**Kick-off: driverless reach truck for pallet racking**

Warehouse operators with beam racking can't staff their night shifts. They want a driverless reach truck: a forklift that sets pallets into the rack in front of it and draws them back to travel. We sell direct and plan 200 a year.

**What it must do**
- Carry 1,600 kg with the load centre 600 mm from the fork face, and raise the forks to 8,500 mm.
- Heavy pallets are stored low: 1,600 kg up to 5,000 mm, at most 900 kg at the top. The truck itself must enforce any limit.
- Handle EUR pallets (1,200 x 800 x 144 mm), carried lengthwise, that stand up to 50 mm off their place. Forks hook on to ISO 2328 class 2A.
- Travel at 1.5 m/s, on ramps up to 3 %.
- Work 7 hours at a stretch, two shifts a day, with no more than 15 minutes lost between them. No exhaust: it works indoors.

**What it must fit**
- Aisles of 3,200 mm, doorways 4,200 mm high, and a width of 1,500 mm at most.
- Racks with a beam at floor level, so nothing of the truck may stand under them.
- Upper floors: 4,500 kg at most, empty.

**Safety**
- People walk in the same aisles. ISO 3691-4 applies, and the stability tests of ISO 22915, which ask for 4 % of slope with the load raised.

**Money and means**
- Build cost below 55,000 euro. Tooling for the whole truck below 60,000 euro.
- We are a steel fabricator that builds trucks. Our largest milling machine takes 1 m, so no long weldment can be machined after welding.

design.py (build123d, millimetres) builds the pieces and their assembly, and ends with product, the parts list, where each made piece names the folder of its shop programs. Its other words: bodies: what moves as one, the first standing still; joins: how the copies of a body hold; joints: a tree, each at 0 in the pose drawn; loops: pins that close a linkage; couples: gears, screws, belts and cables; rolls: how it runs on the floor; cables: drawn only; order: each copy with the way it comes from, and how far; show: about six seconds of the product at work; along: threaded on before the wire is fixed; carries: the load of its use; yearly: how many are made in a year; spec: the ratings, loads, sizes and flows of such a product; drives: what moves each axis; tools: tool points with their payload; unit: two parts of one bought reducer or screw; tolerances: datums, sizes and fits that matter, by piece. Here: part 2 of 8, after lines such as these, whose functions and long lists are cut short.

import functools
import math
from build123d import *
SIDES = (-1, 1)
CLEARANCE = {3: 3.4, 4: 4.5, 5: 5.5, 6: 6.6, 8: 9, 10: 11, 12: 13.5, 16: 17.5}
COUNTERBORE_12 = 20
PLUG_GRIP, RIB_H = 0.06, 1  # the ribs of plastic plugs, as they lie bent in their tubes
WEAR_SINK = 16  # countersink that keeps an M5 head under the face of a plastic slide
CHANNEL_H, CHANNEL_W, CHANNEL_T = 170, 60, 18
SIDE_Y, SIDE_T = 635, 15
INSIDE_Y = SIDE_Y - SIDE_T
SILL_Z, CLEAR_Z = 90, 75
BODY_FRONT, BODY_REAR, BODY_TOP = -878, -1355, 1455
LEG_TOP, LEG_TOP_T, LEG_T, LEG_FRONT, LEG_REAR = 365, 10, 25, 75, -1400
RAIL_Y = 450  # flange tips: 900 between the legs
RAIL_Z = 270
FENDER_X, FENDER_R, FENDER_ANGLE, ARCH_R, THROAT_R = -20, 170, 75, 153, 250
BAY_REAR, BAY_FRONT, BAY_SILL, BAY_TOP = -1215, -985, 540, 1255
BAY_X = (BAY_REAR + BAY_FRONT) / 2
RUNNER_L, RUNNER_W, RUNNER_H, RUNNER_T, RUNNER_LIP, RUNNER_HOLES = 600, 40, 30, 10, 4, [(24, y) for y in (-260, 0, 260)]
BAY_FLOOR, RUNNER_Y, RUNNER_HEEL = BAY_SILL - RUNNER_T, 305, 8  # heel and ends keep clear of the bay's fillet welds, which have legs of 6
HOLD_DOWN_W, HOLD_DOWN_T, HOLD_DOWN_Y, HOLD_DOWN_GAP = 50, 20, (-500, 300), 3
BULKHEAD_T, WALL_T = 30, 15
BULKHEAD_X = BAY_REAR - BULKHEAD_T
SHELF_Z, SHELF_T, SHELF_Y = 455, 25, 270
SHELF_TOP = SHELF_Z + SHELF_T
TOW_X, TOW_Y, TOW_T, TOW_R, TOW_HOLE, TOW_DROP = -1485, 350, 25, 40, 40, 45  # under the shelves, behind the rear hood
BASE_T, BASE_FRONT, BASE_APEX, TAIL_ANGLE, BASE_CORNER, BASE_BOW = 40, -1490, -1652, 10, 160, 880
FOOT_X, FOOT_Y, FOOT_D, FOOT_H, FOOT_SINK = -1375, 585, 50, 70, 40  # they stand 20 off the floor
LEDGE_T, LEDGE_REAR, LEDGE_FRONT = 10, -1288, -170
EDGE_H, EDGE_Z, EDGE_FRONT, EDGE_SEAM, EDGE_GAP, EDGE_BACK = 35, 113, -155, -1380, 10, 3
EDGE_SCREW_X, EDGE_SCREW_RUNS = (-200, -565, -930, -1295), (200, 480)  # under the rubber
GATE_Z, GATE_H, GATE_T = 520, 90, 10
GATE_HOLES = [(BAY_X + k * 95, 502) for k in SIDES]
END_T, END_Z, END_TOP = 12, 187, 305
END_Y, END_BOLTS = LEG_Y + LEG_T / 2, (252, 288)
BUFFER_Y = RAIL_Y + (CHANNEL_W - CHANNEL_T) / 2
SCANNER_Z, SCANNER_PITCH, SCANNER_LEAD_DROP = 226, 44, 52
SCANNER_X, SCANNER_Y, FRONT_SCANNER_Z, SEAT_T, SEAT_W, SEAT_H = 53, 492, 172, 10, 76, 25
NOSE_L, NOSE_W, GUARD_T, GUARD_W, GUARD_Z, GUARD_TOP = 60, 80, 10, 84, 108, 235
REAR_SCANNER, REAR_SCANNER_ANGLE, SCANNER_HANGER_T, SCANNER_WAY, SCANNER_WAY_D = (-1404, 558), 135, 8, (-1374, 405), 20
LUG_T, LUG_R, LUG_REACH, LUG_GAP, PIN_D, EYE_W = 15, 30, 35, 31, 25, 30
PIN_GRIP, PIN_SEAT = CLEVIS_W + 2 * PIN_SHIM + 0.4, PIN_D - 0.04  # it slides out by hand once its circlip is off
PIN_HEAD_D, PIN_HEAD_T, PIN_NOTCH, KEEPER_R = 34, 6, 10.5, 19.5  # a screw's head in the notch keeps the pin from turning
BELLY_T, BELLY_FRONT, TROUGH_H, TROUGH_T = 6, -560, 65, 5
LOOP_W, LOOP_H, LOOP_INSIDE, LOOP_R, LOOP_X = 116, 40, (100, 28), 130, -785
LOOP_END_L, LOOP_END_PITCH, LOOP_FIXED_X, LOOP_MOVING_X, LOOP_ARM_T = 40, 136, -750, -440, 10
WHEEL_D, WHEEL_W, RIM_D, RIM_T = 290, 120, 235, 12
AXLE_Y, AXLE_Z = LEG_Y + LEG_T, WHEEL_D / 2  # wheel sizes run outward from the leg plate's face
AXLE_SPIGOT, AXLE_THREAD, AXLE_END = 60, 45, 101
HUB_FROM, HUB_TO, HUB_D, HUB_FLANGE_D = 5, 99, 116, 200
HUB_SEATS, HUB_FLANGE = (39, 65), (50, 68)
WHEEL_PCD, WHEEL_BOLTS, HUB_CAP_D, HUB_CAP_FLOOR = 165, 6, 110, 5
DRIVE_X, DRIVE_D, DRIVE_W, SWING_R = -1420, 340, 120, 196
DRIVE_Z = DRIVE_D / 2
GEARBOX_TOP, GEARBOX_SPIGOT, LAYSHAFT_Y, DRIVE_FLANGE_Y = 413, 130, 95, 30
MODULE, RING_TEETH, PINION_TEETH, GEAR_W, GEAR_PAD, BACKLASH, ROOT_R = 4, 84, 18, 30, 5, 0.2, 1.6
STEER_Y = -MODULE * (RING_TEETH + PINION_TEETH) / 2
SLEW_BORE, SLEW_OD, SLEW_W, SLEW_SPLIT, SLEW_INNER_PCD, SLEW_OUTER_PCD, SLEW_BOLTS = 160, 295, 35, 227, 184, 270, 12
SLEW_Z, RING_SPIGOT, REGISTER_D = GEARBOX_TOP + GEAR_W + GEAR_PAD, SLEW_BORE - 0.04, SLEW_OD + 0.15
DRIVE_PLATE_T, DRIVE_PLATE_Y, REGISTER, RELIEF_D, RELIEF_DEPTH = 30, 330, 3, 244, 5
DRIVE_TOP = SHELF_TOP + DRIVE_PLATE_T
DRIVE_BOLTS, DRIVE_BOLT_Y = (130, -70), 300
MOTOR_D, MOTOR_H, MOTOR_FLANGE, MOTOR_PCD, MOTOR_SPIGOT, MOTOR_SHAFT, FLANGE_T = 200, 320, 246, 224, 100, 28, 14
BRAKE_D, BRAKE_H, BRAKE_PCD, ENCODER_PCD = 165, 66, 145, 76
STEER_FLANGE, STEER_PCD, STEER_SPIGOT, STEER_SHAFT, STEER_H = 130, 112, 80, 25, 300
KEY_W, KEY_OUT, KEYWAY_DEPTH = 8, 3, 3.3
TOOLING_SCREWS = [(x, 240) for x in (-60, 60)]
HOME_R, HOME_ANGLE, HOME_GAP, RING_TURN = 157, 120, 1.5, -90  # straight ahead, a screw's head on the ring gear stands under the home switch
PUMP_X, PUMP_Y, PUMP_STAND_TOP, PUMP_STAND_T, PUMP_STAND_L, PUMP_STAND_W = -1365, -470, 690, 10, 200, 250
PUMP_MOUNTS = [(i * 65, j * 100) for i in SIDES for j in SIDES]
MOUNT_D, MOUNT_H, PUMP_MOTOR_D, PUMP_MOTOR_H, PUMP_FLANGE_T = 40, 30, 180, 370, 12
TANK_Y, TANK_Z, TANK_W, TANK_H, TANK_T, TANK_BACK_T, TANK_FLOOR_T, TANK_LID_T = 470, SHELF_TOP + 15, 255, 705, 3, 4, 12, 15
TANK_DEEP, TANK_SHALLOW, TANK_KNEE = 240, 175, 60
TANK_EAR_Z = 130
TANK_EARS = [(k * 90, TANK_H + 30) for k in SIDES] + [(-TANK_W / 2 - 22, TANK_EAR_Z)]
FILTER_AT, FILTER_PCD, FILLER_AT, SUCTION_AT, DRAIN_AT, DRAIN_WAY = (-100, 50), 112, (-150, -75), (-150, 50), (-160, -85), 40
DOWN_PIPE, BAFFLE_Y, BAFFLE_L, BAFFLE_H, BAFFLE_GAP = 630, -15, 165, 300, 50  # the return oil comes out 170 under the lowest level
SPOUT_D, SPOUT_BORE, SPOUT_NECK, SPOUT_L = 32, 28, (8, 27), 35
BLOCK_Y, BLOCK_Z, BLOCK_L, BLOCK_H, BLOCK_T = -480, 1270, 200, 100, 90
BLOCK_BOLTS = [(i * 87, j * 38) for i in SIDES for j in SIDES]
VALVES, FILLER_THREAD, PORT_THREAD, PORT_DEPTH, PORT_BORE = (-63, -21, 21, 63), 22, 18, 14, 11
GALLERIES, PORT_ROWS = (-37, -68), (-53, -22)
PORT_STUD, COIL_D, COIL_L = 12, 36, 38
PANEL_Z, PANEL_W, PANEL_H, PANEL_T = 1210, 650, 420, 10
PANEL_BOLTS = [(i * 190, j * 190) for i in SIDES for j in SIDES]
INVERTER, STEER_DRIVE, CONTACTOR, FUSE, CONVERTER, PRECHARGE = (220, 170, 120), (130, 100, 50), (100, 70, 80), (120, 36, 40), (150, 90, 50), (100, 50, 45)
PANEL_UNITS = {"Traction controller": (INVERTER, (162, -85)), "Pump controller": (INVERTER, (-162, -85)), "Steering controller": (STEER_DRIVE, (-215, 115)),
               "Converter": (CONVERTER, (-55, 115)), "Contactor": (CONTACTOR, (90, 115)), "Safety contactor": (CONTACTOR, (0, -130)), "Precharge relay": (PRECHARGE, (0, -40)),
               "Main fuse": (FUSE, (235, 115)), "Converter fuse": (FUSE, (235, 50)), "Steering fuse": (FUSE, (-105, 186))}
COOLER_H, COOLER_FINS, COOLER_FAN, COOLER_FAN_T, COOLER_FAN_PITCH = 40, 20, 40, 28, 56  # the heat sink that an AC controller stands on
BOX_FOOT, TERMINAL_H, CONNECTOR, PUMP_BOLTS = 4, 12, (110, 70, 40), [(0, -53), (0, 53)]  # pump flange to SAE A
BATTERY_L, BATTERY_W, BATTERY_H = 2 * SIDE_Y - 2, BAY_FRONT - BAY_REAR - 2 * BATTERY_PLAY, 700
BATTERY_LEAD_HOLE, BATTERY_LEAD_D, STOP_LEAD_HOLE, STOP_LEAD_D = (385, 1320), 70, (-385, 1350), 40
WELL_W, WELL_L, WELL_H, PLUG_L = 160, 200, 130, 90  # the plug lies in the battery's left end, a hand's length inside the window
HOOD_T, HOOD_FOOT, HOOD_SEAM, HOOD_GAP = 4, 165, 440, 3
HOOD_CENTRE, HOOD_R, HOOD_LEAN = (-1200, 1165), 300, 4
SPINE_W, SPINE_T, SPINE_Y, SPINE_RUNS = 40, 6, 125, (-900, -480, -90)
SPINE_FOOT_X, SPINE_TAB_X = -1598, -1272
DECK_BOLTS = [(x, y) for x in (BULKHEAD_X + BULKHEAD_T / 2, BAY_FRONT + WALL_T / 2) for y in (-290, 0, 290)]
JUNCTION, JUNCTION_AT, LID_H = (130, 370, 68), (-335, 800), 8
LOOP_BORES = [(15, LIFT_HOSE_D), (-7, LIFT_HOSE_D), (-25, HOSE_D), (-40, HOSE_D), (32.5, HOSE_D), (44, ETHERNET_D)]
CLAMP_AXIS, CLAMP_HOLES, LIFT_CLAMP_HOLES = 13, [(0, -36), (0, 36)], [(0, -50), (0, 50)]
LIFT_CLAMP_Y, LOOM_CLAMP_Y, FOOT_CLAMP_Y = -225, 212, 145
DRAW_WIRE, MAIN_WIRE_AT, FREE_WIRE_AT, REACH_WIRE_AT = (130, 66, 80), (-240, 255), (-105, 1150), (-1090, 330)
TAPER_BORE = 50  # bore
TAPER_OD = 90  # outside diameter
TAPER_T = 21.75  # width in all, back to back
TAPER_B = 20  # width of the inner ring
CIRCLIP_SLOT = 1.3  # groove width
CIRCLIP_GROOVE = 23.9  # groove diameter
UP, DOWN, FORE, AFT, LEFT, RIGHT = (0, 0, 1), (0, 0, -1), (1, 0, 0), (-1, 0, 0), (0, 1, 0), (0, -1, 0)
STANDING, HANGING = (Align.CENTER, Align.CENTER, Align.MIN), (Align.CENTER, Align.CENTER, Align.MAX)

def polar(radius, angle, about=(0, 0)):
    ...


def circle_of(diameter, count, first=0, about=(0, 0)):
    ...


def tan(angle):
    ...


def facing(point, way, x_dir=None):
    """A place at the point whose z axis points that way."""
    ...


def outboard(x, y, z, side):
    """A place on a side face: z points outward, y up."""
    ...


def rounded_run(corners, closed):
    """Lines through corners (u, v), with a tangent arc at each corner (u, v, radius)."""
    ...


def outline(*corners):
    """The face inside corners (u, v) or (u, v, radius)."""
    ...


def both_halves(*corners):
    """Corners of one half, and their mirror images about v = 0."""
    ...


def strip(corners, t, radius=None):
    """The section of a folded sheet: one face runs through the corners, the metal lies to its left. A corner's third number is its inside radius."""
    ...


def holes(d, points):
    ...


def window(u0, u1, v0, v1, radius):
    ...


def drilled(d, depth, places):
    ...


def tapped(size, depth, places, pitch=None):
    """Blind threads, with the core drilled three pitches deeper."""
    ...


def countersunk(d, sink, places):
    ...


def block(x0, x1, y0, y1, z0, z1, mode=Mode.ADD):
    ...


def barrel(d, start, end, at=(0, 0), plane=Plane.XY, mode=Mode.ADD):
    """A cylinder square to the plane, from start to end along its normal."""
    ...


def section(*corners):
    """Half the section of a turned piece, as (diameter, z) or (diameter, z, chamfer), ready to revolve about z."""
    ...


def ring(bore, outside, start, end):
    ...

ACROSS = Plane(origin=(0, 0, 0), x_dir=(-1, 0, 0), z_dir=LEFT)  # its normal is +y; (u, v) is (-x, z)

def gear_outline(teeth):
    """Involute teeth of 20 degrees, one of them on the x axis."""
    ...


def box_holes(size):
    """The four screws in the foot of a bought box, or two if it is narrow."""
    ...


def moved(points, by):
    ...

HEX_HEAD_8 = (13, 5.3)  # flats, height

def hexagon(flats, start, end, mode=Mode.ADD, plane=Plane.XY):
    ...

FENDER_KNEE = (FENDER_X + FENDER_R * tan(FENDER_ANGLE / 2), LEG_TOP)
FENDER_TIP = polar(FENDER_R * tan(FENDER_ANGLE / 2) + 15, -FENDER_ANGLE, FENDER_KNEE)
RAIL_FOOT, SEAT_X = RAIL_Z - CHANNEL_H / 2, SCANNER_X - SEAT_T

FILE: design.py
def make_leg_top():
    with BuildPart() as top:
        extrude(Plane.XZ * strip([FENDER_TIP, FENDER_KNEE, (BAY_REAR + 2, LEG_TOP)], LEG_TOP_T, FENDER_R - LEG_TOP_T), (INSIDE_Y - AXLE_Y) / 2, both=True)
    return top.part


def make_ledge():
    """Floors the scanners' slot, and ties the strip under it to the leg."""
    with BuildPart() as bar:
        Box(LEDGE_FRONT - LEDGE_REAR, INSIDE_Y - AXLE_Y, LEDGE_T, align=HANGING)
    return bar.part


def make_scanner_hanger():
    """Its top is welded under the drive shelf."""
    with BuildPart() as plate:
        with BuildSketch():
            add(outline((-31, -15, 5), (31, -15, 5), (31, 12), (20, 18), (20, SHELF_Z - SCANNER_Z), (-20, SHELF_Z - SCANNER_Z), (-20, 18), (-31, 12)))
            holes(6, circle_of(SCANNER_PITCH, 2))
        extrude(amount=-SCANNER_HANGER_T)
    return plate.part


def make_belly_plate():
    with BuildPart() as plate:
        with BuildSketch():
            add(outline(*both_halves((BAY_REAR, END_Y, 10), (BELLY_FRONT, END_Y, 10))))
            for s in SIDES:
                window(BAY_REAR + 45, BELLY_FRONT - 80, s * 290, s * (RAIL_Y + 30), 30)
            holes(6, circle_of(LOOP_END_PITCH, 2, 90, (LOOP_FIXED_X, 0)))
        extrude(amount=-BELLY_T)
    return plate.part


TROUGH_FRONT = LOOP_FIXED_X - LOOP_END_L / 2 - 10


def make_trough_side():
    with BuildPart() as bar:
        Box(TROUGH_FRONT - BAY_REAR, TROUGH_T, TROUGH_H, align=STANDING)
    return bar.part


def make_energy_chain_bend():
    """The links that lie in the bend at any time, drawn as one."""
    with BuildPart() as bend:
        with BuildSketch():
            with Locations((-LOOP_R, 0)):
                Rectangle(LOOP_H, LOOP_W)
                Rectangle(*LOOP_INSIDE[::-1], mode=Mode.SUBTRACT)
        revolve(axis=Axis.Y)
        split(bisect_by=Plane.YZ, keep=Keep.BOTTOM)
    return bend.part


def make_energy_chain_end():
    """An end bracket, whose strain relief clamps the six lines."""
    half = LOOP_END_L / 2
    with BuildPart() as end:
        with BuildSketch():
            RectangleRounded(LOOP_END_L, LOOP_END_PITCH + 20, 5)
            holes(CLEARANCE[6], circle_of(LOOP_END_PITCH, 2, 90))
        extrude(amount=BOX_FOOT)
        block(-half, half, -LOOP_W / 2, LOOP_W / 2, 0, LOOP_H)
        for y, d in LOOP_BORES:
            barrel(d, -half, half, (y, LOOP_H / 2), Plane.YZ, Mode.SUBTRACT)
    return end.part


def channel_section():
    """Its back lies on v = 0, its flanges point to +v."""
    edge, track = CHANNEL_H / 2, CHANNEL_H / 2 - CHANNEL_T
    return outline((-edge, 0), (edge, 0), (edge, CHANNEL_W), (track, CHANNEL_W), (track, CHANNEL_T), (-track, CHANNEL_T), (-track, CHANNEL_W), (-edge, CHANNEL_W))


def make_reach_rail():
    with BuildPart() as rail:
        extrude(channel_section(), (LEG_FRONT - LEG_REAR) / 2, both=True)
    return rail.part


def make_bulkhead():
    shoulder = HOOD_SEAM - 5
    with BuildPart() as plate:
        with BuildSketch(Plane.YZ):
            add(outline((-INSIDE_Y, SHELF_Z), (INSIDE_Y, SHELF_Z), (INSIDE_Y, 1360), (shoulder, BODY_TOP), (-shoulder, BODY_TOP), (-INSIDE_Y, 1360)))
            holes(BATTERY_LEAD_D, [BATTERY_LEAD_HOLE])
            holes(STOP_LEAD_D, [STOP_LEAD_HOLE])
            holes(8, moved(PANEL_BOLTS, (0, PANEL_Z)) + moved(BLOCK_BOLTS, (BLOCK_Y, BLOCK_Z)) + moved(TANK_EARS, (TANK_Y, TANK_Z)))
        extrude(amount=BULKHEAD_T)
        tapped(6, 15, [Pos(BULKHEAD_T / 2, y, BODY_TOP) for _, y in DECK_BOLTS[:3]])
        tapped(6, 12, [facing((BULKHEAD_T / 2, y, SHELF_Z), DOWN) for _, y in moved(LIFT_CLAMP_HOLES, (0, LIFT_CLAMP_Y)) + moved(CLAMP_HOLES, (0, LOOM_CLAMP_Y))])
    return plate.part


def make_front_wall():
    with BuildPart() as plate:
        foot = BAY_FLOOR - WALL_T
        extrude(Plane.YZ * outline((-INSIDE_Y, foot), (INSIDE_Y, foot), (INSIDE_Y, BODY_TOP, 25), (-INSIDE_Y, BODY_TOP, 25)), WALL_T)
        tapped(6, 15, [Pos(WALL_T / 2, y, BODY_TOP) for _, y in DECK_BOLTS[3:]])
    return plate.part


RUNNERS = [Pos(x, s * RUNNER_Y, BAY_FLOOR) * Rot(0, 0, turn) for x, turn in ((BAY_REAR, 0), (BAY_FRONT, 180)) for s in SIDES]
RUNNER_SECTION = [(RUNNER_HEEL, 0), (RUNNER_W, 0), (RUNNER_W, RUNNER_T), (RUNNER_LIP, RUNNER_T), (RUNNER_LIP, RUNNER_H), (0, RUNNER_H), (0, RUNNER_HEEL)]


def make_battery_floor():
    with BuildPart() as plate:
        with BuildSketch():
            Rectangle(BAY_FRONT - BAY_REAR, 2 * INSIDE_Y)
            holes(5, moved(box_holes(DRAW_WIRE), (REACH_WIRE_AT[0] - BAY_X, REACH_WIRE_AT[1])))
            holes(5, [(k * (BAY_X - BAY_REAR - x), s * RUNNER_Y + y) for k in SIDES for s in SIDES for x, y in RUNNER_HOLES])
        extrude(amount=WALL_T)
    return plate.part


def make_battery_runner():
    """The battery slides on its foot, and its lip leaves it 1 of play."""
    with BuildPart() as runner:
        extrude(Plane.XZ * outline(*RUNNER_SECTION), RUNNER_L / 2, both=True)
        countersunk(5, WEAR_SINK, [Pos(*p, RUNNER_T) for p in RUNNER_HOLES])
    return runner.part


def make_hold_down_bar():
    with BuildPart() as bar:
        Box(BAY_FRONT - BAY_REAR, HOLD_DOWN_W, HOLD_DOWN_T, align=STANDING)
    return bar.part


TAIL_CORNERS = [(BASE_APEX, 0, BASE_BOW), (BASE_APEX + SIDE_Y * tan(TAIL_ANGLE), SIDE_Y, BASE_CORNER)]


def side_edge_screws(lift=0):
    return [outboard(x, SIDE_Y + lift, 0, 1) for x in EDGE_SCREW_X]


def rear_edge_screws(lift=0):
    """Two on each flank of the tail, and one behind each seam."""
    flanks = [facing((*polar(run, s * (90 - TAIL_ANGLE), (BASE_APEX, 0)), 0), (*polar(1, s * (180 - TAIL_ANGLE)), 0)) for s in SIDES for run in EDGE_SCREW_RUNS]
    return [place * Pos(0, 0, lift) for place in flanks + [outboard(EDGE_SEAM - 17, SIDE_Y, 0, s) for s in SIDES]]


def make_rear_base():
    with BuildPart() as plate:
        with BuildSketch():
            add(outline(*both_halves(*TAIL_CORNERS, (BODY_REAR - 2, SIDE_Y), (BODY_REAR - 2, INSIDE_Y), (-1290, INSIDE_Y), (-1290, AXLE_Y + 2), (LEG_REAR, AXLE_Y + 2),
                                     (LEG_REAR, RAIL_Y - 10), (BASE_FRONT, RAIL_Y - 10, 20))))
            holes(2 * SWING_R, [(DRIVE_X, 0)])
            holes(12, [(FOOT_X, s * FOOT_Y) for s in SIDES])
        extrude(amount=BASE_T)
        tapped(6, 14, [Pos(SPINE_FOOT_X, s * SPINE_Y, BASE_T) for s in SIDES])
        tapped(5, 12, [Pos(0, 0, EDGE_Z - SILL_Z) * place for place in rear_edge_screws()])
    return plate.part


def make_drive_shelf():
    with BuildPart() as plate:
        with BuildSketch():
            add(outline((BULKHEAD_X, SHELF_Y), (BULKHEAD_X, INSIDE_Y), (-1440, INSIDE_Y), (-1500, 560, 40), (-1530, 440, 40), (-1530, SHELF_Y, 20)))
            holes(16, [(DRIVE_X + x, DRIVE_BOLT_Y) for x in DRIVE_BOLTS])
            holes(DRAIN_WAY, moved([DRAIN_AT], (BULKHEAD_X - TANK_BACK_T, TANK_Y)))  # under the tank's drain plug
        extrude(amount=SHELF_T / 2, both=True)
    return plate.part


def make_tow_eye():
    """Takes a shackle, to tow the truck or lash it down. Its top is welded under the drive shelf."""
    with BuildPart() as eye:
        with BuildSketch(Plane.XZ):
            add(outline((-TOW_R, 0), (-TOW_R, -TOW_DROP - TOW_R, TOW_R), (TOW_R, -TOW_DROP - TOW_R, TOW_R), (TOW_R, 0)))
            holes(TOW_HOLE, [(0, -TOW_DROP)])
        extrude(amount=TOW_T / 2, both=True)
    return eye.part


def make_cylinder_lug():
    """The pin lies on z; the foot, which is welded, faces -x."""
    with BuildPart() as lug:
        with BuildSketch():
            add(outline((-LUG_REACH, -LUG_R), (LUG_R, -LUG_R, LUG_R), (LUG_R, LUG_R, LUG_R), (-LUG_REACH, LUG_R)))
            holes(PIN_D, [(0, 0)])
            holes(6, [(-KEEPER_R, 0)])
        extrude(amount=LUG_T / 2, both=True)
    return lug.part


def make_cylinder_pin():
    d = PIN_SEAT
    with BuildPart() as pin:
        revolve(section((0, -PIN_HEAD_T), (PIN_HEAD_D, -PIN_HEAD_T, 1), (PIN_HEAD_D, 0), (d, 0), (d, PIN_GRIP), (CIRCLIP_GROOVE, PIN_GRIP), (CIRCLIP_GROOVE, PIN_GRIP + CIRCLIP_SLOT), (d, PIN_GRIP + CIRCLIP_SLOT),
                        (d, PIN_GRIP + 6, 1), (0, PIN_GRIP + 6)), Axis.Z)  # groove for DIN 471
        drilled(PIN_NOTCH, PIN_HEAD_T, [Pos(-KEEPER_R, 0)])
    return pin.part


def make_rail_end():
    with BuildPart() as plate:
        with BuildSketch(Plane.YZ):
            add(outline((RAIL_Y + 2, END_Z, 8), (AXLE_Y - 1, END_Z, 8), (AXLE_Y - 1, END_TOP, 8), (RAIL_Y + 2, END_TOP, 8)))
            holes(CLEARANCE[10], [(END_Y, z) for z in END_BOLTS])
            holes(8, [(BUFFER_Y, RAIL_Z)])
        extrude(amount=END_T / 2, both=True)
    return plate.part


def make_leg_nose():
    """Shuts the rail's front end. Either face takes the buffer, so that it serves both legs."""
    with BuildPart() as nose:
        block(-NOSE_L / 2, NOSE_L / 2, SCANNER_Y - NOSE_W / 2, SCANNER_Y + NOSE_W / 2, END_Z, END_TOP)
        drilled(CLEARANCE[10], NOSE_L, [facing((NOSE_L / 2, END_Y, z), FORE) for z in END_BOLTS])
        tapped(8, 14, [facing((k * NOSE_L / 2, BUFFER_Y, RAIL_Z), (k, 0, 0)) for k in SIDES])
    return nose.part


def make_scanner_guard():
    """Welded to the nose, level with the front of the tyre. It bears the whole pull of the drive wheel."""
    with BuildPart() as guard:
        with BuildSketch(Plane.YZ):
            with Locations((0, (GUARD_Z + GUARD_TOP) / 2)):
                RectangleRounded(GUARD_W, GUARD_TOP - GUARD_Z, 10)
        extrude(amount=GUARD_T)
    return guard.part


def make_scanner_seat():
    """Its top is welded under the rail, from behind."""
    with BuildPart() as seat:
        with BuildSketch():
            with Locations((0, RAIL_FOOT - FRONT_SCANNER_Z - SEAT_H / 2)):
                Rectangle(SEAT_W, SEAT_H)
            holes(6, circle_of(SCANNER_PITCH, 2))
        extrude(amount=-SEAT_T)
    return seat.part


def make_anti_tip_foot():
    with BuildPart() as foot:
        revolve(section((CLEARANCE[12], 0), (FOOT_D, 0, 1), (FOOT_D, FOOT_H, 5), (COUNTERBORE_12, FOOT_H), (COUNTERBORE_12, FOOT_H - FOOT_SINK), (CLEARANCE[12], FOOT_H - FOOT_SINK)), Axis.Z)
    return foot.part


def make_battery_gate():
    with BuildPart() as gate:
        with BuildSketch(Plane.XZ):
            RectangleRounded(BAY_FRONT - BAY_REAR, GATE_H, 6)
            holes(CLEARANCE[10], moved(GATE_HOLES, (-BAY_X, -GATE_Z)))
        extrude(amount=GATE_T / 2, both=True)
    return gate.part


# The bumper is three safety edges: a C rail, and a rubber profile whose foot snaps into it. Sections as (outward, up), the upper half of each
EDGE_RAIL = [(0, 15), (12, 15), (12, 10), (10, 10), (10, 13), (EDGE_BACK, 13)]
EDGE_RUBBER = [(6.5, 13), (10, 13), (10, 10), (12, 10), (12, EDGE_H / 2), (EDGE_H, EDGE_H / 2, 15)]  # its switching chamber is drawn solid
SIDE_EDGE = [(EDGE_FRONT, SIDE_Y), (EDGE_SEAM + EDGE_GAP / 2, SIDE_Y)]
REAR_EDGE = both_halves((EDGE_SEAM - EDGE_GAP / 2, SIDE_Y), *TAIL_CORNERS[::-1])


def safety_edge(half_section, corners, screws=()):
    with BuildPart() as edge:
        with BuildSketch(Plane.YZ.offset(corners[0][0])):
            add(Pos(SIDE_Y, 0) * outline(*both_halves(*half_section)))
        sweep(path=rounded_run(corners, False))
        if screws:
            drilled(CLEARANCE[5], EDGE_BACK + 1, screws)
    return edge.part


# ---------------------------------------------------------------- load wheels

HUB_BORE = TAPER_OD - 0.06  # the cups turn with the wheel, and are pressed in
HUB_CAP_SEAT = HUB_BORE + 0.09
CONE_SEAT = TAPER_BORE - 0.02  # the cones stand still, and slide on by hand
BEARING_BACKS = (HUB_SEATS[0] - TAPER_T, HUB_SEATS[1] + TAPER_T)
AXLE_RELIEF, AXLE_RELIEF_D = (BEARING_BACKS[1] - 4, BEARING_BACKS[1] - 1), 42.6


def make_stub_axle():
    shoulder, (seat_end, thread_end) = BEARING_BACKS[0], AXLE_RELIEF
    with BuildPart() as axle:
        revolve(section((0, -LEG_T + 4), (AXLE_SPIGOT, -LEG_T + 4, 1), (AXLE_SPIGOT, 0), (70, 0), (70, 3), (60, 3), (60, shoulder, 1), (CONE_SEAT, shoulder),
                        (CONE_SEAT, seat_end, 1), (AXLE_RELIEF_D, seat_end), (AXLE_RELIEF_D, thread_end), (AXLE_THREAD, thread_end),
                        (AXLE_THREAD, AXLE_END, 1.2), (0, AXLE_END)), Axis.Z)
    return axle.part


def make_bearing_spacer():
    """The nut clamps both cones against it. It is faced to leave the hub 0.03 to 0.08 of end play."""
    return ring(TAPER_BORE + 0.4, 59, BEARING_BACKS[0] + TAPER_B, BEARING_BACKS[1] - TAPER_B)


def make_wheel_hub():
    with BuildPart() as hub:
        revolve(section((HUB_BORE, HUB_FROM, 1), (HUB_D, HUB_FROM, 1), (HUB_D, HUB_FLANGE[0]), (HUB_FLANGE_D, HUB_FLANGE[0], 1), (HUB_FLANGE_D, HUB_FLANGE[1], 1),
                        (HUB_D, HUB_FLANGE[1]), (HUB_D, HUB_TO, 1), (HUB_BORE, HUB_TO, 1), (HUB_BORE, HUB_SEATS[1]), (80, HUB_SEATS[1]), (80, HUB_SEATS[0]), (HUB_BORE, HUB_SEATS[0])), Axis.Z)
        drilled(12, HUB_FLANGE[1] - HUB_FLANGE[0], [Pos(*p, HUB_FLANGE[1]) for p in circle_of(WHEEL_PCD, WHEEL_BOLTS)])
    return hub.part


def make_hub_cap():
    with BuildPart() as cap:
        revolve(section((0, HUB_CAP_FLOOR), (80, HUB_CAP_FLOOR), (80, -8), (HUB_CAP_SEAT, -8, 1), (HUB_CAP_SEAT, 0), (HUB_CAP_D, 0), (HUB_CAP_D, 9, 4), (0, 9)), Axis.Z)
    return cap.part


def make_axle_nut():  # DIN 981 KM 9
    with BuildPart() as nut:
        revolve(section((AXLE_THREAD, 0), (65, 0, 2), (65, 10), (AXLE_THREAD, 10)), Axis.Z)
        with PolarLocations(32.5, 4):
            Box(5, 6, 10, align=STANDING, mode=Mode.SUBTRACT)
    return nut.part


def wheel_rim(diameter, start, end):
    """A steel rim whose disc seats on z = 0."""
    with BuildPart() as rim:
        revolve(section((HUB_D + 0.2, 0), (diameter - 20, 0), (diameter - 20, start), (diameter, start), (diameter, end), (diameter - 20, end),
                        (diameter - 30, RIM_T), (HUB_D + 0.2, RIM_T)), Axis.Z)
        drilled(CLEARANCE[12], RIM_T, [Pos(*p, RIM_T) for p in circle_of(WHEEL_PCD, WHEEL_BOLTS)])
    return rim.part


def wheel_tyre(bore, diameter, start, end):
    with BuildPart() as tyre:
        revolve(Plane.XZ * outline((bore / 2, start), (diameter / 2, start + 3, 10), (diameter / 2, end - 3, 10), (bore / 2, end)), Axis.Z)
    return tyre.part


LOAD_RIM_SPAN = (3 - HUB_FLANGE[1], 3 + WHEEL_W - HUB_FLANGE[1])
DRIVE_RIM_D, DRIVE_RIM_SPAN = 270, (DRIVE_FLANGE_Y - DRIVE_W / 2, DRIVE_FLANGE_Y + DRIVE_W / 2)


# ---------------------------------------------------------------- drive unit, about the steering axis

HELICAL_Z, BEVEL_Y = (372, 398), 113
ROTOR_FOOT = HELICAL_Z[0] + 4
HOME_SWITCH, HOME_MARK = polar(HOME_R, HOME_ANGLE), Pos(*polar(HOME_R, HOME_ANGLE - RING_TURN), GEAR_W)


def make_drive_plate():
    rear, front = -168, BULKHEAD_X - DRIVE_X - 4
    with BuildPart() as plate:
        with BuildSketch():
            add(outline(*both_halves((rear, 90, 60), (-100, DRIVE_PLATE_Y, 20), (front, DRIVE_PLATE_Y, 15))))
            holes(MOTOR_SPIGOT, [(0, 0)])
            holes(STEER_SPIGOT, [(0, STEER_Y)])
            holes(CLEARANCE[16], [(x, s * DRIVE_BOLT_Y) for s in SIDES for x in DRIVE_BOLTS])
            holes(CLEARANCE[10], circle_of(SLEW_OUTER_PCD, SLEW_BOLTS, 15))
            holes(8, circle_of(MOTOR_PCD, 4, 0) + circle_of(STEER_PCD, 4, 45, (0, STEER_Y)))
            holes(12, [HOME_SWITCH])
            holes(CLEARANCE[8], TOOLING_SCREWS)  # it is bolted down by these for milling
            for s in SIDES:
                window(100, front + 20, s * 166, s * 266, 15)  # hoses and looms go down here
        extrude(amount=DRIVE_PLATE_T)
        barrel(REGISTER_D, 0, REGISTER, mode=Mode.SUBTRACT)
        barrel(RELIEF_D, 0, RELIEF_DEPTH, mode=Mode.SUBTRACT)
    return plate.part


def make_ring_gear():
    top = GEAR_W + GEAR_PAD
    with BuildPart() as gear:
        extrude(gear_outline(RING_TEETH), GEAR_W, dir=UP)
        revolve(section((0, GEAR_W), (216, GEAR_W), (212, GEAR_W + 2), (212, top), (RING_SPIGOT, top), (RING_SPIGOT, top + 8, 1), (0, top + 8)), Axis.Z)
        barrel(GEARBOX_SPIGOT, 0, top + 8, mode=Mode.SUBTRACT)
        drilled(CLEARANCE[10], top, [Pos(*p, top) for p in circle_of(SLEW_INNER_PCD, SLEW_BOLTS, 15)])
        tapped(8, 18, [HOME_MARK])  # behind a tooth that the pinion never reaches
    return gear.part


def make_steering_pinion():
    with BuildPart() as gear:
        extrude(gear_outline(PINION_TEETH), GEAR_W, dir=UP)
        barrel(STEER_SHAFT, 0, GEAR_W, mode=Mode.SUBTRACT)
        block(0, STEER_SHAFT / 2 + KEYWAY_DEPTH, -KEY_W / 2, KEY_W / 2, 0, GEAR_W, Mode.SUBTRACT)  # DIN 6885
    return gear.part


def make_slewing_outer_ring():
    with BuildPart() as outer:
        revolve(section((SLEW_SPLIT, 0), (SLEW_OD - 0.02, 0, 1), (SLEW_OD - 0.02, SLEW_W, 1), (SLEW_SPLIT, SLEW_W), (SLEW_SPLIT, 25), (SLEW_SPLIT + 15, 17.5), (SLEW_SPLIT, 10)), Axis.Z)
        drilled(10, SLEW_W, [Pos(*p, SLEW_W) for p in circle_of(SLEW_OUTER_PCD, SLEW_BOLTS, 15)])
    return outer.part


def make_slewing_inner_ring():  # with its crossed rollers
    split = SLEW_SPLIT - 0.1
    with BuildPart() as inner:
        revolve(section((SLEW_BORE, 0, 1), (split, 0), (split, 10), (split + 15, 17.5), (split, 25), (split, SLEW_W), (SLEW_BORE, SLEW_W, 1)), Axis.Z)
        bolts = [Pos(*p, SLEW_W) for p in circle_of(SLEW_INNER_PCD, SLEW_BOLTS, 15)]
        drilled(CLEARANCE[10], SLEW_W, bolts)
        drilled(17.5, 11, bolts)
    return inner.part


def make_gearbox_housing():
    floor = DRIVE_D + 8
    with BuildPart() as case:
        with BuildSketch(Plane.XY.offset(floor)):
            Circle(108)
            with Locations((0, LAYSHAFT_Y)):
                Circle(85)
        extrude(amount=GEARBOX_TOP - floor)
        barrel(GEARBOX_SPIGOT - 0.04, GEARBOX_TOP, GEARBOX_TOP + 12)
        extrude(ACROSS.offset(66) * outline((-92, DRIVE_Z - 92, 92), (92, DRIVE_Z - 92, 92), (92, 250, 100), (60, floor + 10), (-60, floor + 10), (-92, 250, 100)), 84)
        barrel(110, 150, 160, (0, DRIVE_Z), ACROSS)
        barrel(154, HELICAL_Z[0] - 1, HELICAL_Z[1] + 1, (0, LAYSHAFT_Y), mode=Mode.SUBTRACT)
        barrel(40.2, HELICAL_Z[0] - 0.1, GEARBOX_TOP + 12, mode=Mode.SUBTRACT)
        barrel(30.1, DRIVE_Z + 70, HELICAL_Z[1] + 9.1, (0, LAYSHAFT_Y), mode=Mode.SUBTRACT)
        barrel(164, 78, BEVEL_Y + 20.1, (0, DRIVE_Z), ACROSS, Mode.SUBTRACT)
        barrel(60.1, 60, 152.1, (0, DRIVE_Z), ACROSS, Mode.SUBTRACT)
        drilled(10, 13, [Pos(*p, GEARBOX_TOP) for p in circle_of(SLEW_INNER_PCD, SLEW_BOLTS, 15)])
    return case.part


def make_gearbox_input():
    with BuildPart() as pinion:
        barrel(40, HELICAL_Z[0], GEARBOX_TOP + 20)
        barrel(MOTOR_SHAFT, ROTOR_FOOT, GEARBOX_TOP + 20, mode=Mode.SUBTRACT)
        block(0, MOTOR_SHAFT / 2 + KEYWAY_DEPTH, -KEY_W / 2, KEY_W / 2, ROTOR_FOOT, GEARBOX_TOP + 20, Mode.SUBTRACT)
    return pinion.part


def make_gearbox_layshaft():
    low, high = HELICAL_Z
    with BuildPart() as shaft:
        revolve(section((0, DRIVE_Z + 55), (24, DRIVE_Z + 55), (34, DRIVE_Z + 79), (30, DRIVE_Z + 79), (30, low), (149, low), (149, high), (30, high), (30, high + 9), (0, high + 9)), Axis.Z)
    return shaft.part


def make_gearbox_output():  # z runs across the truck
    with BuildPart() as shaft:
        revolve(section((0, DRIVE_FLANGE_Y - 10), (HUB_D, DRIVE_FLANGE_Y - 10, 1), (HUB_D, DRIVE_FLANGE_Y), (HUB_FLANGE_D, DRIVE_FLANGE_Y), (HUB_FLANGE_D, DRIVE_FLANGE_Y + 20),
                        (80, DRIVE_FLANGE_Y + 20), (80, 65.9), (60, 65.9), (60, BEVEL_Y), (110, BEVEL_Y - 5), (160, BEVEL_Y), (160, BEVEL_Y + 20), (60, BEVEL_Y + 20), (60, 152), (0, 152)), Axis.Z)
        drilled(12, 20, [Pos(*p, DRIVE_FLANGE_Y + 20) for p in circle_of(WHEEL_PCD, WHEEL_BOLTS)])
    return shaft.part


def slotted_shield(diameter, start, end, count):
    """The vented end shield of a motor."""
    barrel(diameter, start, end)
    with Locations((0, 0, (start + end) / 2)):
        with PolarLocations(diameter / 2, count):
            Box(8, 10, 0.6 * (end - start), mode=Mode.SUBTRACT)


def make_traction_stator():
    with BuildPart() as motor:
        barrel(MOTOR_SPIGOT - 0.04, -10, 0)
        barrel(MOTOR_FLANGE, 0, FLANGE_T)
        barrel(MOTOR_D, FLANGE_T, MOTOR_H - 70)
        slotted_shield(MOTOR_D + 8, MOTOR_H - 70, MOTOR_H, 24)
        with Locations(Rot(0, 0, 45)):
            block(95, 128, -45, 45, 190, 240)  # terminal board
        barrel(121, 50, 250, mode=Mode.SUBTRACT)
        barrel(35.1, -10, MOTOR_H, mode=Mode.SUBTRACT)
        drilled(CLEARANCE[8], FLANGE_T, [Pos(*p, FLANGE_T) for p in circle_of(MOTOR_PCD, 4)])
        drilled(8, 18, [Pos(*p, MOTOR_H) for p in circle_of(BRAKE_PCD, 3)])
    return motor.part


def make_traction_rotor():
    foot = ROTOR_FOOT - DRIVE_TOP
    with BuildPart() as rotor:
        revolve(section((0, foot), (MOTOR_SHAFT, foot, 1), (MOTOR_SHAFT, -40), (35, -40), (35, 50.1), (120, 50.1), (120, 249.9), (35, 249.9), (35, MOTOR_H + 2),
                        (12, MOTOR_H + 2), (12, MOTOR_H + BRAKE_H + 25), (0, MOTOR_H + BRAKE_H + 25)), Axis.Z)
        hexagon(26, MOTOR_H + 2, MOTOR_H + 24)  # drives the brake's disc
        block(0, MOTOR_SHAFT / 2 + KEY_OUT, -KEY_W / 2, KEY_W / 2, foot + 5, foot + 50)
    return rotor.part


def make_brake_body():
    with BuildPart() as brake:
        revolve(section((40, 0), (BRAKE_D, 0), (BRAKE_D, BRAKE_H, 3), (40, BRAKE_H), (40, 18.1), (126, 18.1), (126, 5.9), (40, 5.9)), Axis.Z)
        drilled(CLEARANCE[8], BRAKE_H, [Pos(*p, BRAKE_H) for p in circle_of(BRAKE_PCD, 3)])
        drilled(5, 12, [Pos(*p, BRAKE_H) for p in circle_of(ENCODER_PCD, 2)])
    return brake.part


def make_brake_lever():
    """The hand release: a yoke round one half of the brake, and a handle that latches with the disc free."""
    with BuildPart() as lever:
        revolve(section((BRAKE_D + 2, 34), (BRAKE_D + 10, 34), (BRAKE_D + 10, 50), (BRAKE_D + 2, 50)), Axis.Z)
        split(bisect_by=Plane.XZ.offset(-10))
        for s in SIDES:
            barrel(12, s * BRAKE_D / 2, s * (BRAKE_D / 2 + 9), (0, 42), Plane.YZ)
        handle = (0, -BRAKE_D / 2 - 8)
        barrel(10, 34, 130, handle)
        barrel(22, 130, 170, handle)
    return lever.part


def make_brake_disc():
    with BuildPart() as disc:
        barrel(124, 6, 18)
        hexagon(26.05, 6, 18, Mode.SUBTRACT)
    return disc.part


def make_traction_encoder():
    with BuildPart() as encoder:
        with BuildSketch():
            SlotOverall(ENCODER_PCD + 14, 30)
            holes(CLEARANCE[5], circle_of(ENCODER_PCD, 2))
        extrude(amount=BOX_FOOT)
        barrel(58, 0, 36)
        barrel(12.1, 0, 28, mode=Mode.SUBTRACT)
    return encoder.part


def make_steering_motor():
    with BuildPart() as motor:
        barrel(STEER_SPIGOT - 0.04, -DRIVE_PLATE_T + 6, 0)
        barrel(STEER_FLANGE, 0, FLANGE_T)
        barrel(92, FLANGE_T, 110)  # planetary reducer
        barrel(96, 110, 220)
        slotted_shield(98, 220, 270, 12)
        barrel(60, 270, STEER_H)  # encoder
        barrel(32.1, -DRIVE_PLATE_T, 40, mode=Mode.SUBTRACT)
        barrel(70.2, 39.9, 60.1, mode=Mode.SUBTRACT)
        drilled(CLEARANCE[8], FLANGE_T, [Pos(*p, FLANGE_T) for p in circle_of(STEER_PCD, 4, 45)])
    return motor.part

PINION_Z = GEARBOX_TOP + 1


def make_steering_output():
    foot = PINION_Z + 1 - DRIVE_TOP
    with BuildPart() as shaft:
        revolve(section((0, foot), (STEER_SHAFT - 0.02, foot, 1), (STEER_SHAFT - 0.02, foot + GEAR_W - 1), (32, foot + GEAR_W - 1), (32, 40), (70, 40), (70, 60), (0, 60)), Axis.Z)
        block(0, STEER_SHAFT / 2 + KEY_OUT, -KEY_W / 2 + 0.01, KEY_W / 2 - 0.01, foot + 2, foot + GEAR_W - 3)
        drilled(8, 20, [facing((0, 0, foot), DOWN)])
    return shaft.part


def make_home_switch():
    with BuildPart() as switch:
        barrel(12, GEARBOX_TOP + GEAR_W + HEX_HEAD_8[1] + HOME_GAP - DRIVE_TOP, 25)
        hexagon(17, 0, 4)
    return switch.part


# ---------------------------------------------------------------- hydraulics and power


def make_pump_stand():
    with BuildPart() as plate:
        with BuildSketch():
            RectangleRounded(PUMP_STAND_L, PUMP_STAND_W, 5)
            holes(140, [(0, 0)])
            holes(8, PUMP_MOUNTS)
        extrude(amount=-PUMP_STAND_T)
    return plate.part


def make_pump_leg():
    high = PUMP_STAND_TOP - PUMP_STAND_T - SHELF_TOP
    with BuildPart() as leg:
        with BuildSketch(Plane.YZ):
            Rectangle(PUMP_STAND_W - 20, high, align=(Align.CENTER, Align.MIN))
            add(outline((-35, 45, 15), (35, 45, 15), (70, high - 45, 15), (-70, high - 45, 15)), mode=Mode.SUBTRACT)
        extrude(amount=PUMP_STAND_T / 2, both=True)
    return leg.part


def make_rubber_mount():
    with BuildPart() as mount:
        barrel(MOUNT_D, 0, MOUNT_H)
        barrel(8, -PUMP_STAND_T, 0)
        drilled(8, 10, [Pos(0, 0, MOUNT_H)])
    return mount.part


def make_pump_motor():
    with BuildPart() as motor:
        with BuildSketch():
            RectangleRounded(185, 235, 25)
            holes(CLEARANCE[8], PUMP_MOUNTS)
        extrude(amount=PUMP_FLANGE_T)
        barrel(PUMP_MOTOR_D, PUMP_FLANGE_T, PUMP_MOTOR_H - 70)
        slotted_shield(PUMP_MOTOR_D + 8, PUMP_MOTOR_H - 70, PUMP_MOTOR_H, 24)
        block(-40, 40, 85, 120, 240, 290)  # terminal board
        drilled(10, 16, [facing((*p, 0), DOWN) for p in PUMP_BOLTS])
    return motor.part


def make_gear_pump():
    with BuildPart() as pump:
        with BuildSketch():
            SlotOverall(130, 90, rotation=90)
            holes(CLEARANCE[10], PUMP_BOLTS)
        extrude(amount=-12)
        with BuildSketch():
            RectangleRounded(100, 84, 18)
        extrude(amount=-155)
        for x in (-25, 25):
            barrel(32, 30, 56, (x, -105), ACROSS)  # suction and pressure ports
    return pump.part


def tank_corners(inset):
    half = TANK_W / 2 - inset
    return [(0, half), (inset - TANK_SHALLOW, half), (inset - TANK_DEEP, TANK_KNEE - TANK_W / 2), (inset - TANK_DEEP, -half), (0, -half)]


def make_tank_shell():
    with BuildPart() as shell:
        extrude(strip(tank_corners(0), TANK_T, 2 * TANK_T), TANK_H - TANK_FLOOR_T - TANK_LID_T)
        drilled(SPOUT_D, TANK_T, [outboard(SUCTION_AT[0], TANK_W / 2, SUCTION_AT[1], -1)])
    return shell.part


def tank_end_outline():
    return outline(*((x, y, 14) if x else (x, y) for x, y in tank_corners(-5)))


def make_tank_bottom():
    with BuildPart() as plate:
        with BuildSketch():
            add(tank_end_outline())
            holes(PORT_THREAD, [DRAIN_AT])
        extrude(amount=TANK_FLOOR_T)
    return plate.part


def make_drain_plug():  # DIN 908, with its sealing ring
    with BuildPart() as plug:
        revolve(section((0, -10.5), (PORT_THREAD, -10.5, 1), (PORT_THREAD, 0), (23, 0), (23, 5.5, 0.5), (0, 5.5)), Axis.Z)
        hexagon(8, -2, 5.5, Mode.SUBTRACT)
    return plug.part


def make_tank_baffle():
    """The return oil goes round its end, and gives up its air on the way to the spout."""
    with BuildPart() as plate:
        block(-BAFFLE_GAP - BAFFLE_L, -BAFFLE_GAP, -TANK_T / 2, TANK_T / 2, 0, BAFFLE_H)
    return plate.part


def make_tank_lid():
    with BuildPart() as plate:
        with BuildSketch():
            add(tank_end_outline())
            holes(82, [FILTER_AT])
            holes(FILLER_THREAD, [FILLER_AT])
        extrude(amount=TANK_LID_T)
        tapped(6, 9.5, [Pos(*p, TANK_LID_T) for p in circle_of(FILTER_PCD, 4, 45, FILTER_AT)])  # blind, so that no oil passes the filter's seal
    return plate.part


def make_tank_back():
    half = TANK_W / 2 + 12
    with BuildPart() as plate:
        with BuildSketch(Plane.YZ):
            add(outline((-half, 0), (half, 0), (half, TANK_H + 50, 12), (-half, TANK_H + 50, 12),
                        (-half, TANK_EAR_Z + 45), (-half - 26, TANK_EAR_Z + 25, 8), (-half - 26, TANK_EAR_Z - 25, 8), (-half, TANK_EAR_Z - 45)))
            holes(CLEARANCE[8], TANK_EARS)
        extrude(amount=TANK_BACK_T)
    return plate.part


def make_suction_spout():
    """A bead keeps the hose on."""
    seat, collar, bead = SPOUT_D - 0.2, SPOUT_D + 7, SPOUT_D + 2
    with BuildPart() as spout:
        revolve(section((SPOUT_BORE, -TANK_T), (seat, -TANK_T), (seat, 0), (collar, 0), (collar, SPOUT_NECK[0]), (SPOUT_D, SPOUT_NECK[0]), (SPOUT_D, SPOUT_NECK[1]), (bead, SPOUT_NECK[1]),
                        (bead, SPOUT_L - 5), (SPOUT_D - 1, SPOUT_L), (SPOUT_BORE, SPOUT_L)), Axis.Z)
    return spout.part


def make_return_filter():
    with BuildPart() as head:
        with BuildSketch():
            RectangleRounded(100, 100, 12)
            holes(CLEARANCE[6], circle_of(FILTER_PCD, 4, 45))
        extrude(amount=8)
        revolve(section((0, -DOWN_PIPE), (56, -DOWN_PIPE, 3), (56, 50 - DOWN_PIPE), (40, 60 - DOWN_PIPE), (40, -220), (80, -220, 10), (80, 0), (90, 0), (90, 60, 8), (0, 60)), Axis.Z)
        barrel(30, 40, 62, (0, 32), Plane.XZ)
    return head.part


def make_filler_cap():
    with BuildPart() as cap:
        revolve(section((0, -12), (FILLER_THREAD, -12), (FILLER_THREAD, 0), (34, 0), (34, 25), (56, 25), (56, 50, 4), (0, 50)), Axis.Z)
    return cap.part


# Return and pressure; then main lift, free lift, fork functions and reach; then the gauge ports of the two lifts. Ports to ISO 9974, M18 x 1.5
HOSE_PORTS = [facing((x, BLOCK_L / 2, 0), LEFT) for x in GALLERIES] + [facing((x, y, -BLOCK_H / 2), DOWN) for x, row in zip(PORT_ROWS, (VALVES, VALVES[2:])) for y in row]
GAUGE_PORTS = [facing((PORT_ROWS[1], y, -BLOCK_H / 2), DOWN) for y in VALVES[:2]]


def make_valve_block():
    """Sold tested, with its valves in it; only its outside is drawn."""
    with BuildPart() as manifold:
        block(-BLOCK_T, 0, -BLOCK_L / 2, BLOCK_L / 2, -BLOCK_H / 2, BLOCK_H / 2)
        drilled(CLEARANCE[8], BLOCK_T, [facing((-BLOCK_T, *p), AFT) for p in BLOCK_BOLTS])
        drilled(PORT_THREAD, PORT_DEPTH, HOSE_PORTS + GAUGE_PORTS)
        for y in VALVES:
            face = Plane(origin=(-BLOCK_T, y, 0), z_dir=AFT, x_dir=LEFT)
            hexagon(27, 0, 10, plane=face)
            barrel(18, 10, 2 * COIL_L + 18, plane=face)
            for start in (10, COIL_L + 12):  # one coil for each way
                barrel(COIL_D, start, start + COIL_L, plane=face)
        for y in VALVES[:2]:
            barrel(20, BLOCK_H / 2, BLOCK_H / 2 + 16, (GALLERIES[1], y))  # lowers that lift by hand
    return manifold.part


def make_port_fitting():
    with BuildPart() as fitting:
        barrel(PORT_THREAD, -PORT_STUD, 24)
        hexagon(24, 0, 8)
        barrel(PORT_BORE, -PORT_STUD, 24, mode=Mode.SUBTRACT)
    return fitting.part


def make_pressure_sensor():
    with BuildPart() as sensor:
        revolve(section((0, -PORT_STUD), (PORT_THREAD, -PORT_STUD), (PORT_THREAD, 0), (22, 8), (22, 40, 2), (12, 40), (12, 50), (0, 50)), Axis.Z)
        hexagon(24, 0, 8)
    return sensor.part


def make_power_panel():
    with BuildPart() as plate:
        with BuildSketch(Plane.YZ):
            RectangleRounded(PANEL_W, PANEL_H, 10)
            holes(CLEARANCE[8], PANEL_BOLTS)
            for size, middle in PANEL_UNITS.values():
                holes(5, moved(box_holes(size), middle))
        extrude(amount=PANEL_T)
    return plate.part


def studs_of(size, count):
    return [((k - (count - 1) / 2) * (size[0] - 32) / count, 0) for k in range(count)]


def sockets_of(size, count):
    """Rows along the upper edge of a unit's face."""
    row = min(count, (size[0] - 32) // 18)
    return [((k % row - (row - 1) / 2) * 18, size[1] / 2 - 10 - 20 * (k // row)) for k in range(count)]


@functools.cache
def make_box(size, fins=0, studs=0, sockets=0):
    """A bought electrical unit on a foot with screw holes; cooling fins, terminal studs and keyed M12 sockets stand on its face."""
    width, height, depth = size
    top = depth - TERMINAL_H
    with BuildPart() as unit:
        with BuildSketch():
            RectangleRounded(width, height, 4)
            holes(CLEARANCE[5], box_holes(size))
        extrude(amount=BOX_FOOT)
        with BuildSketch():
            RectangleRounded(width - 32, height, 6)
        extrude(amount=top)
        for k in range(fins):
            block(22 - width / 2, width / 2 - 22, 7 - height / 2 + 12 * k, 10 - height / 2 + 12 * k, top, depth)
        for point in studs_of(size, studs):
            barrel(16, top, depth, point)
        for point in sockets_of(size, sockets):
            barrel(13, top, depth, point)
    return unit.part


COOLER_FANS = [facing((k * COOLER_FAN_PITCH, -INVERTER[1] / 2, BOX_FOOT + COOLER_H / 2), RIGHT, FORE) for k in (-1, 0, 1)]


def make_inverter(studs, sockets):
    """An AC controller on its heat sink; fans blow up between the fins."""
    with BuildPart() as inverter:
        add(make_box(INVERTER, 0, studs, sockets))
        with Locations((0, 0, BOX_FOOT)):
            with GridLocations(8.5, 0, COOLER_FINS, 1):
                Box(6, INVERTER[1], COOLER_H, align=STANDING, mode=Mode.SUBTRACT)
    return inverter.part


def make_cooler_fan():
    """Frame and rotor are drawn as one."""
    with BuildPart() as fan:
        with BuildSketch():
            RectangleRounded(COOLER_FAN, COOLER_FAN, 3)
            Circle(COOLER_FAN / 2 - 1, mode=Mode.SUBTRACT)
            Circle(COOLER_FAN / 4)
            with PolarLocations(0.37 * COOLER_FAN, 5):
                Rectangle(0.27 * COOLER_FAN, 1.5)
        extrude(amount=COOLER_FAN_T)
    return fan.part


def glands_on(size, way, d, points):
    """Glands (place, diameter) in the upper or lower wall of a box, from points (across, out from its foot)."""
    return [(facing((x, way * size[1] / 2, z), (0, way, 0)), d) for x, z in points]


CARRIAGE_BOX, CARRIAGE_BOX_AT, CARRIAGE_LOOM_RISE = (110, 140, 55), (-133, 15), 43  # from the middle of the carriage's tie
JUNCTION_ROWS = [(x, z) for z in (18, 44) for x in (-28, 0, 28)]
GLANDS = {"Junction box": glands_on(JUNCTION, -1, 19, JUNCTION_ROWS) + glands_on(JUNCTION, 1, 19, JUNCTION_ROWS[:5]),
          "Carriage box": glands_on(CARRIAGE_BOX, -1, 15, [(x, z) for z in (14, 36) for x in (-27, -9, 9, 27)][:7]) + [(facing((16 - CARRIAGE_BOX[0] / 2, CARRIAGE_LOOM_RISE, 27), AFT), 19)]}


def make_junction_box(size, glands):
    """Its lid is held by four sunk screws."""
    width, height, depth = size[0] - 32, *size[1:]
    with BuildPart() as box:
        add(make_box((*size[:2], depth + TERMINAL_H)))
        with BuildSketch(Plane.XY.offset(depth - LID_H)):
            Rectangle(width + 2, height + 2)
            RectangleRounded(width - 2, height - 2, 5, mode=Mode.SUBTRACT)
        extrude(amount=1, mode=Mode.SUBTRACT)
        drilled(8, 3, [Pos(i * (width / 2 - 9), j * (height / 2 - 9), depth) for i in SIDES for j in SIDES])
        for place, d in glands:
            barrel(d, 0, TERMINAL_H, plane=Plane(place))
    return box.part


def hose_clamp(bores, screws):
    """Round lines that run along x. Its two halves and their steel cover plate are drawn as one."""
    half = screws[1][1] + 8
    with BuildPart() as clamp:
        block(-8, 8, -half, half, 0, 2 * CLAMP_AXIS)
        for y, d in bores:
            barrel(d, -8, 8, (y, CLAMP_AXIS), Plane.YZ, Mode.SUBTRACT)
        drilled(CLEARANCE[6], 2 * CLAMP_AXIS, [Pos(*p, 2 * CLAMP_AXIS) for p in screws])
    return clamp.part


BATTERY_FITTINGS = {"Battery display": (outboard(0, BATTERY_L / 2 - 12, 609, -1), (134, 80, 12)), "Charge socket": (outboard(0, BATTERY_L / 2 - 12, 524, -1), (124, 80, 12)),
                    "Battery connector": (outboard(0, BATTERY_L / 2 - WELL_L, BATTERY_H - WELL_H / 2, 1), CONNECTOR)}
BATTERY_THREADS = [place * Pos(*p) for place, size in BATTERY_FITTINGS.values() for p in box_holes(size)]


def make_battery():
    with BuildPart() as battery:
        extrude(Plane.XZ * outline((-BATTERY_W / 2, 0), (BATTERY_W / 2, 0), (BATTERY_W / 2, BATTERY_H, 25), (-BATTERY_W / 2, BATTERY_H, 25)), BATTERY_L / 2, both=True)
        with BuildSketch():  # the corners are cut back, and lead it into the bay
            add(outline(*both_halves(*[(k * (BATTERY_W / 2 - u), BATTERY_L / 2 - v) for k, u, v in ((-1, 0, 20), (-1, 6, 0), (1, 6, 0), (1, 0, 20))])))
        extrude(amount=BATTERY_H, mode=Mode.INTERSECT)
        with BuildSketch(Plane.XZ.offset(BATTERY_L / 2)):
            with Locations((0, BATTERY_H - 28)):
                with GridLocations(58, 0, 2, 1):
                    SlotOverall(48, 28)  # eyes for the hook that draws it out
        extrude(amount=-35, mode=Mode.SUBTRACT)
        for s in SIDES:  # two sunk screws of its case
            face = Plane(outboard(s * 58, BATTERY_L / 2, 48, -1))
            barrel(22, -7, 0, plane=face, mode=Mode.SUBTRACT)
            hexagon(HEX_HEAD_8[0], -7, HEX_HEAD_8[1] - 7, plane=face)
        block(-68, 68, -BATTERY_L / 2, -BATTERY_L / 2 + 12, 482, 650, Mode.SUBTRACT)
        block(-WELL_W / 2, WELL_W / 2, BATTERY_L / 2 - WELL_L, BATTERY_L / 2, BATTERY_H - WELL_H, BATTERY_H, Mode.SUBTRACT)
        drilled(5, 10, BATTERY_THREADS)
    return battery.part


def make_battery_plug():
    """Its sprung sleeves grip the connector's two pins and its pilot contact; a hand pulls it off by the bow."""
    with BuildPart() as plug:
        with BuildSketch():
            RectangleRounded(CONNECTOR[0] - 32, CONNECTOR[1], 6)
        extrude(amount=PLUG_L)
        with BuildSketch(Plane.XZ):
            add(outline((-55, PLUG_L - 20, 8), (55, PLUG_L - 20, 8), (55, PLUG_L + 55, 20), (-55, PLUG_L + 55, 20)))
            window(-43, 43, PLUG_L, PLUG_L + 40, 10)
        extrude(amount=8, both=True)
        for d, points in ((16, studs_of(CONNECTOR, 2)), (13, sockets_of(CONNECTOR, 1))):
            drilled(d - PLUG_GRIP, TERMINAL_H + 2, [facing((*p, 0), DOWN) for p in points])
    return plug.part


def battery_fitting(name, radius):
    """A plate that lies flush in the battery's end, with sunk screws."""
    size = BATTERY_FITTINGS[name][1]
    with BuildPart() as fitting:
        with BuildSketch():
            RectangleRounded(*size[:2], radius)
            holes(CLEARANCE[5], box_holes(size))
        extrude(amount=size[2])
        drilled(10, size[2] - BOX_FOOT, [Pos(*p, size[2]) for p in box_holes(size)])
    return fitting.part


def make_battery_display():
    with BuildPart() as display:
        add(battery_fitting("Battery display", 5))
        block(-48, 10, -22, 22, 10, 12, Mode.SUBTRACT)
        drilled(16, 3, [Pos(34, y, 12) for y in (-15, 15)])
    return display.part


def make_charge_socket():
    with BuildPart() as socket:
        add(battery_fitting("Charge socket", 20))
        with BuildSketch(Plane.XY.offset(12)):  # the gap round its flap
            RectangleRounded(92, 68, 16)
            RectangleRounded(88, 64, 14, mode=Mode.SUBTRACT)
        extrude(amount=-3, mode=Mode.SUBTRACT)
    return socket.part


# ---------------------------------------------------------------- hoods


def hood_station(turn, run=0):
    """A plane across the ridge, so far round its corner and then along the tangent: u points inward, v along y."""
    x, z = polar(HOOD_R, 180 - turn, HOOD_CENTRE)
    along, inward = polar(1, 90 - turn), polar(1, -turn)
    return Plane(origin=(x + run * along[0], 0, z + run * along[1]), x_dir=(inward[0], 0, inward[1]), z_dir=(along[0], 0, along[1]))


def hood_body(profile, rows, level_run):
    """A solid through one profile for each row: straight up the back, lofted round the corner, straight along the top."""
    faces = [hood_station(row[0]) * profile(row) for row in rows]
    with BuildPart() as body:
        loft(faces)
        extrude(faces[0], 1100, dir=-hood_station(rows[0][0]).z_dir)
        if level_run:
            extrude(faces[-1], level_run, dir=hood_station(rows[-1][0]).z_dir)
    return body.part


SIDE_HOOD_Y = SIDE_Y + HOOD_T


def side_hood_corners(row):
    """The outer face, from beyond the seam round to the flat side."""
    _, radius, slope, _ = row
    inward = lambda y: (y - HOOD_SEAM) * tan(slope)
    return [(inward(HOOD_SEAM - 30), HOOD_SEAM - 30), (inward(SIDE_HOOD_Y), SIDE_HOOD_Y, radius - HOOD_T), (275, SIDE_HOOD_Y)]
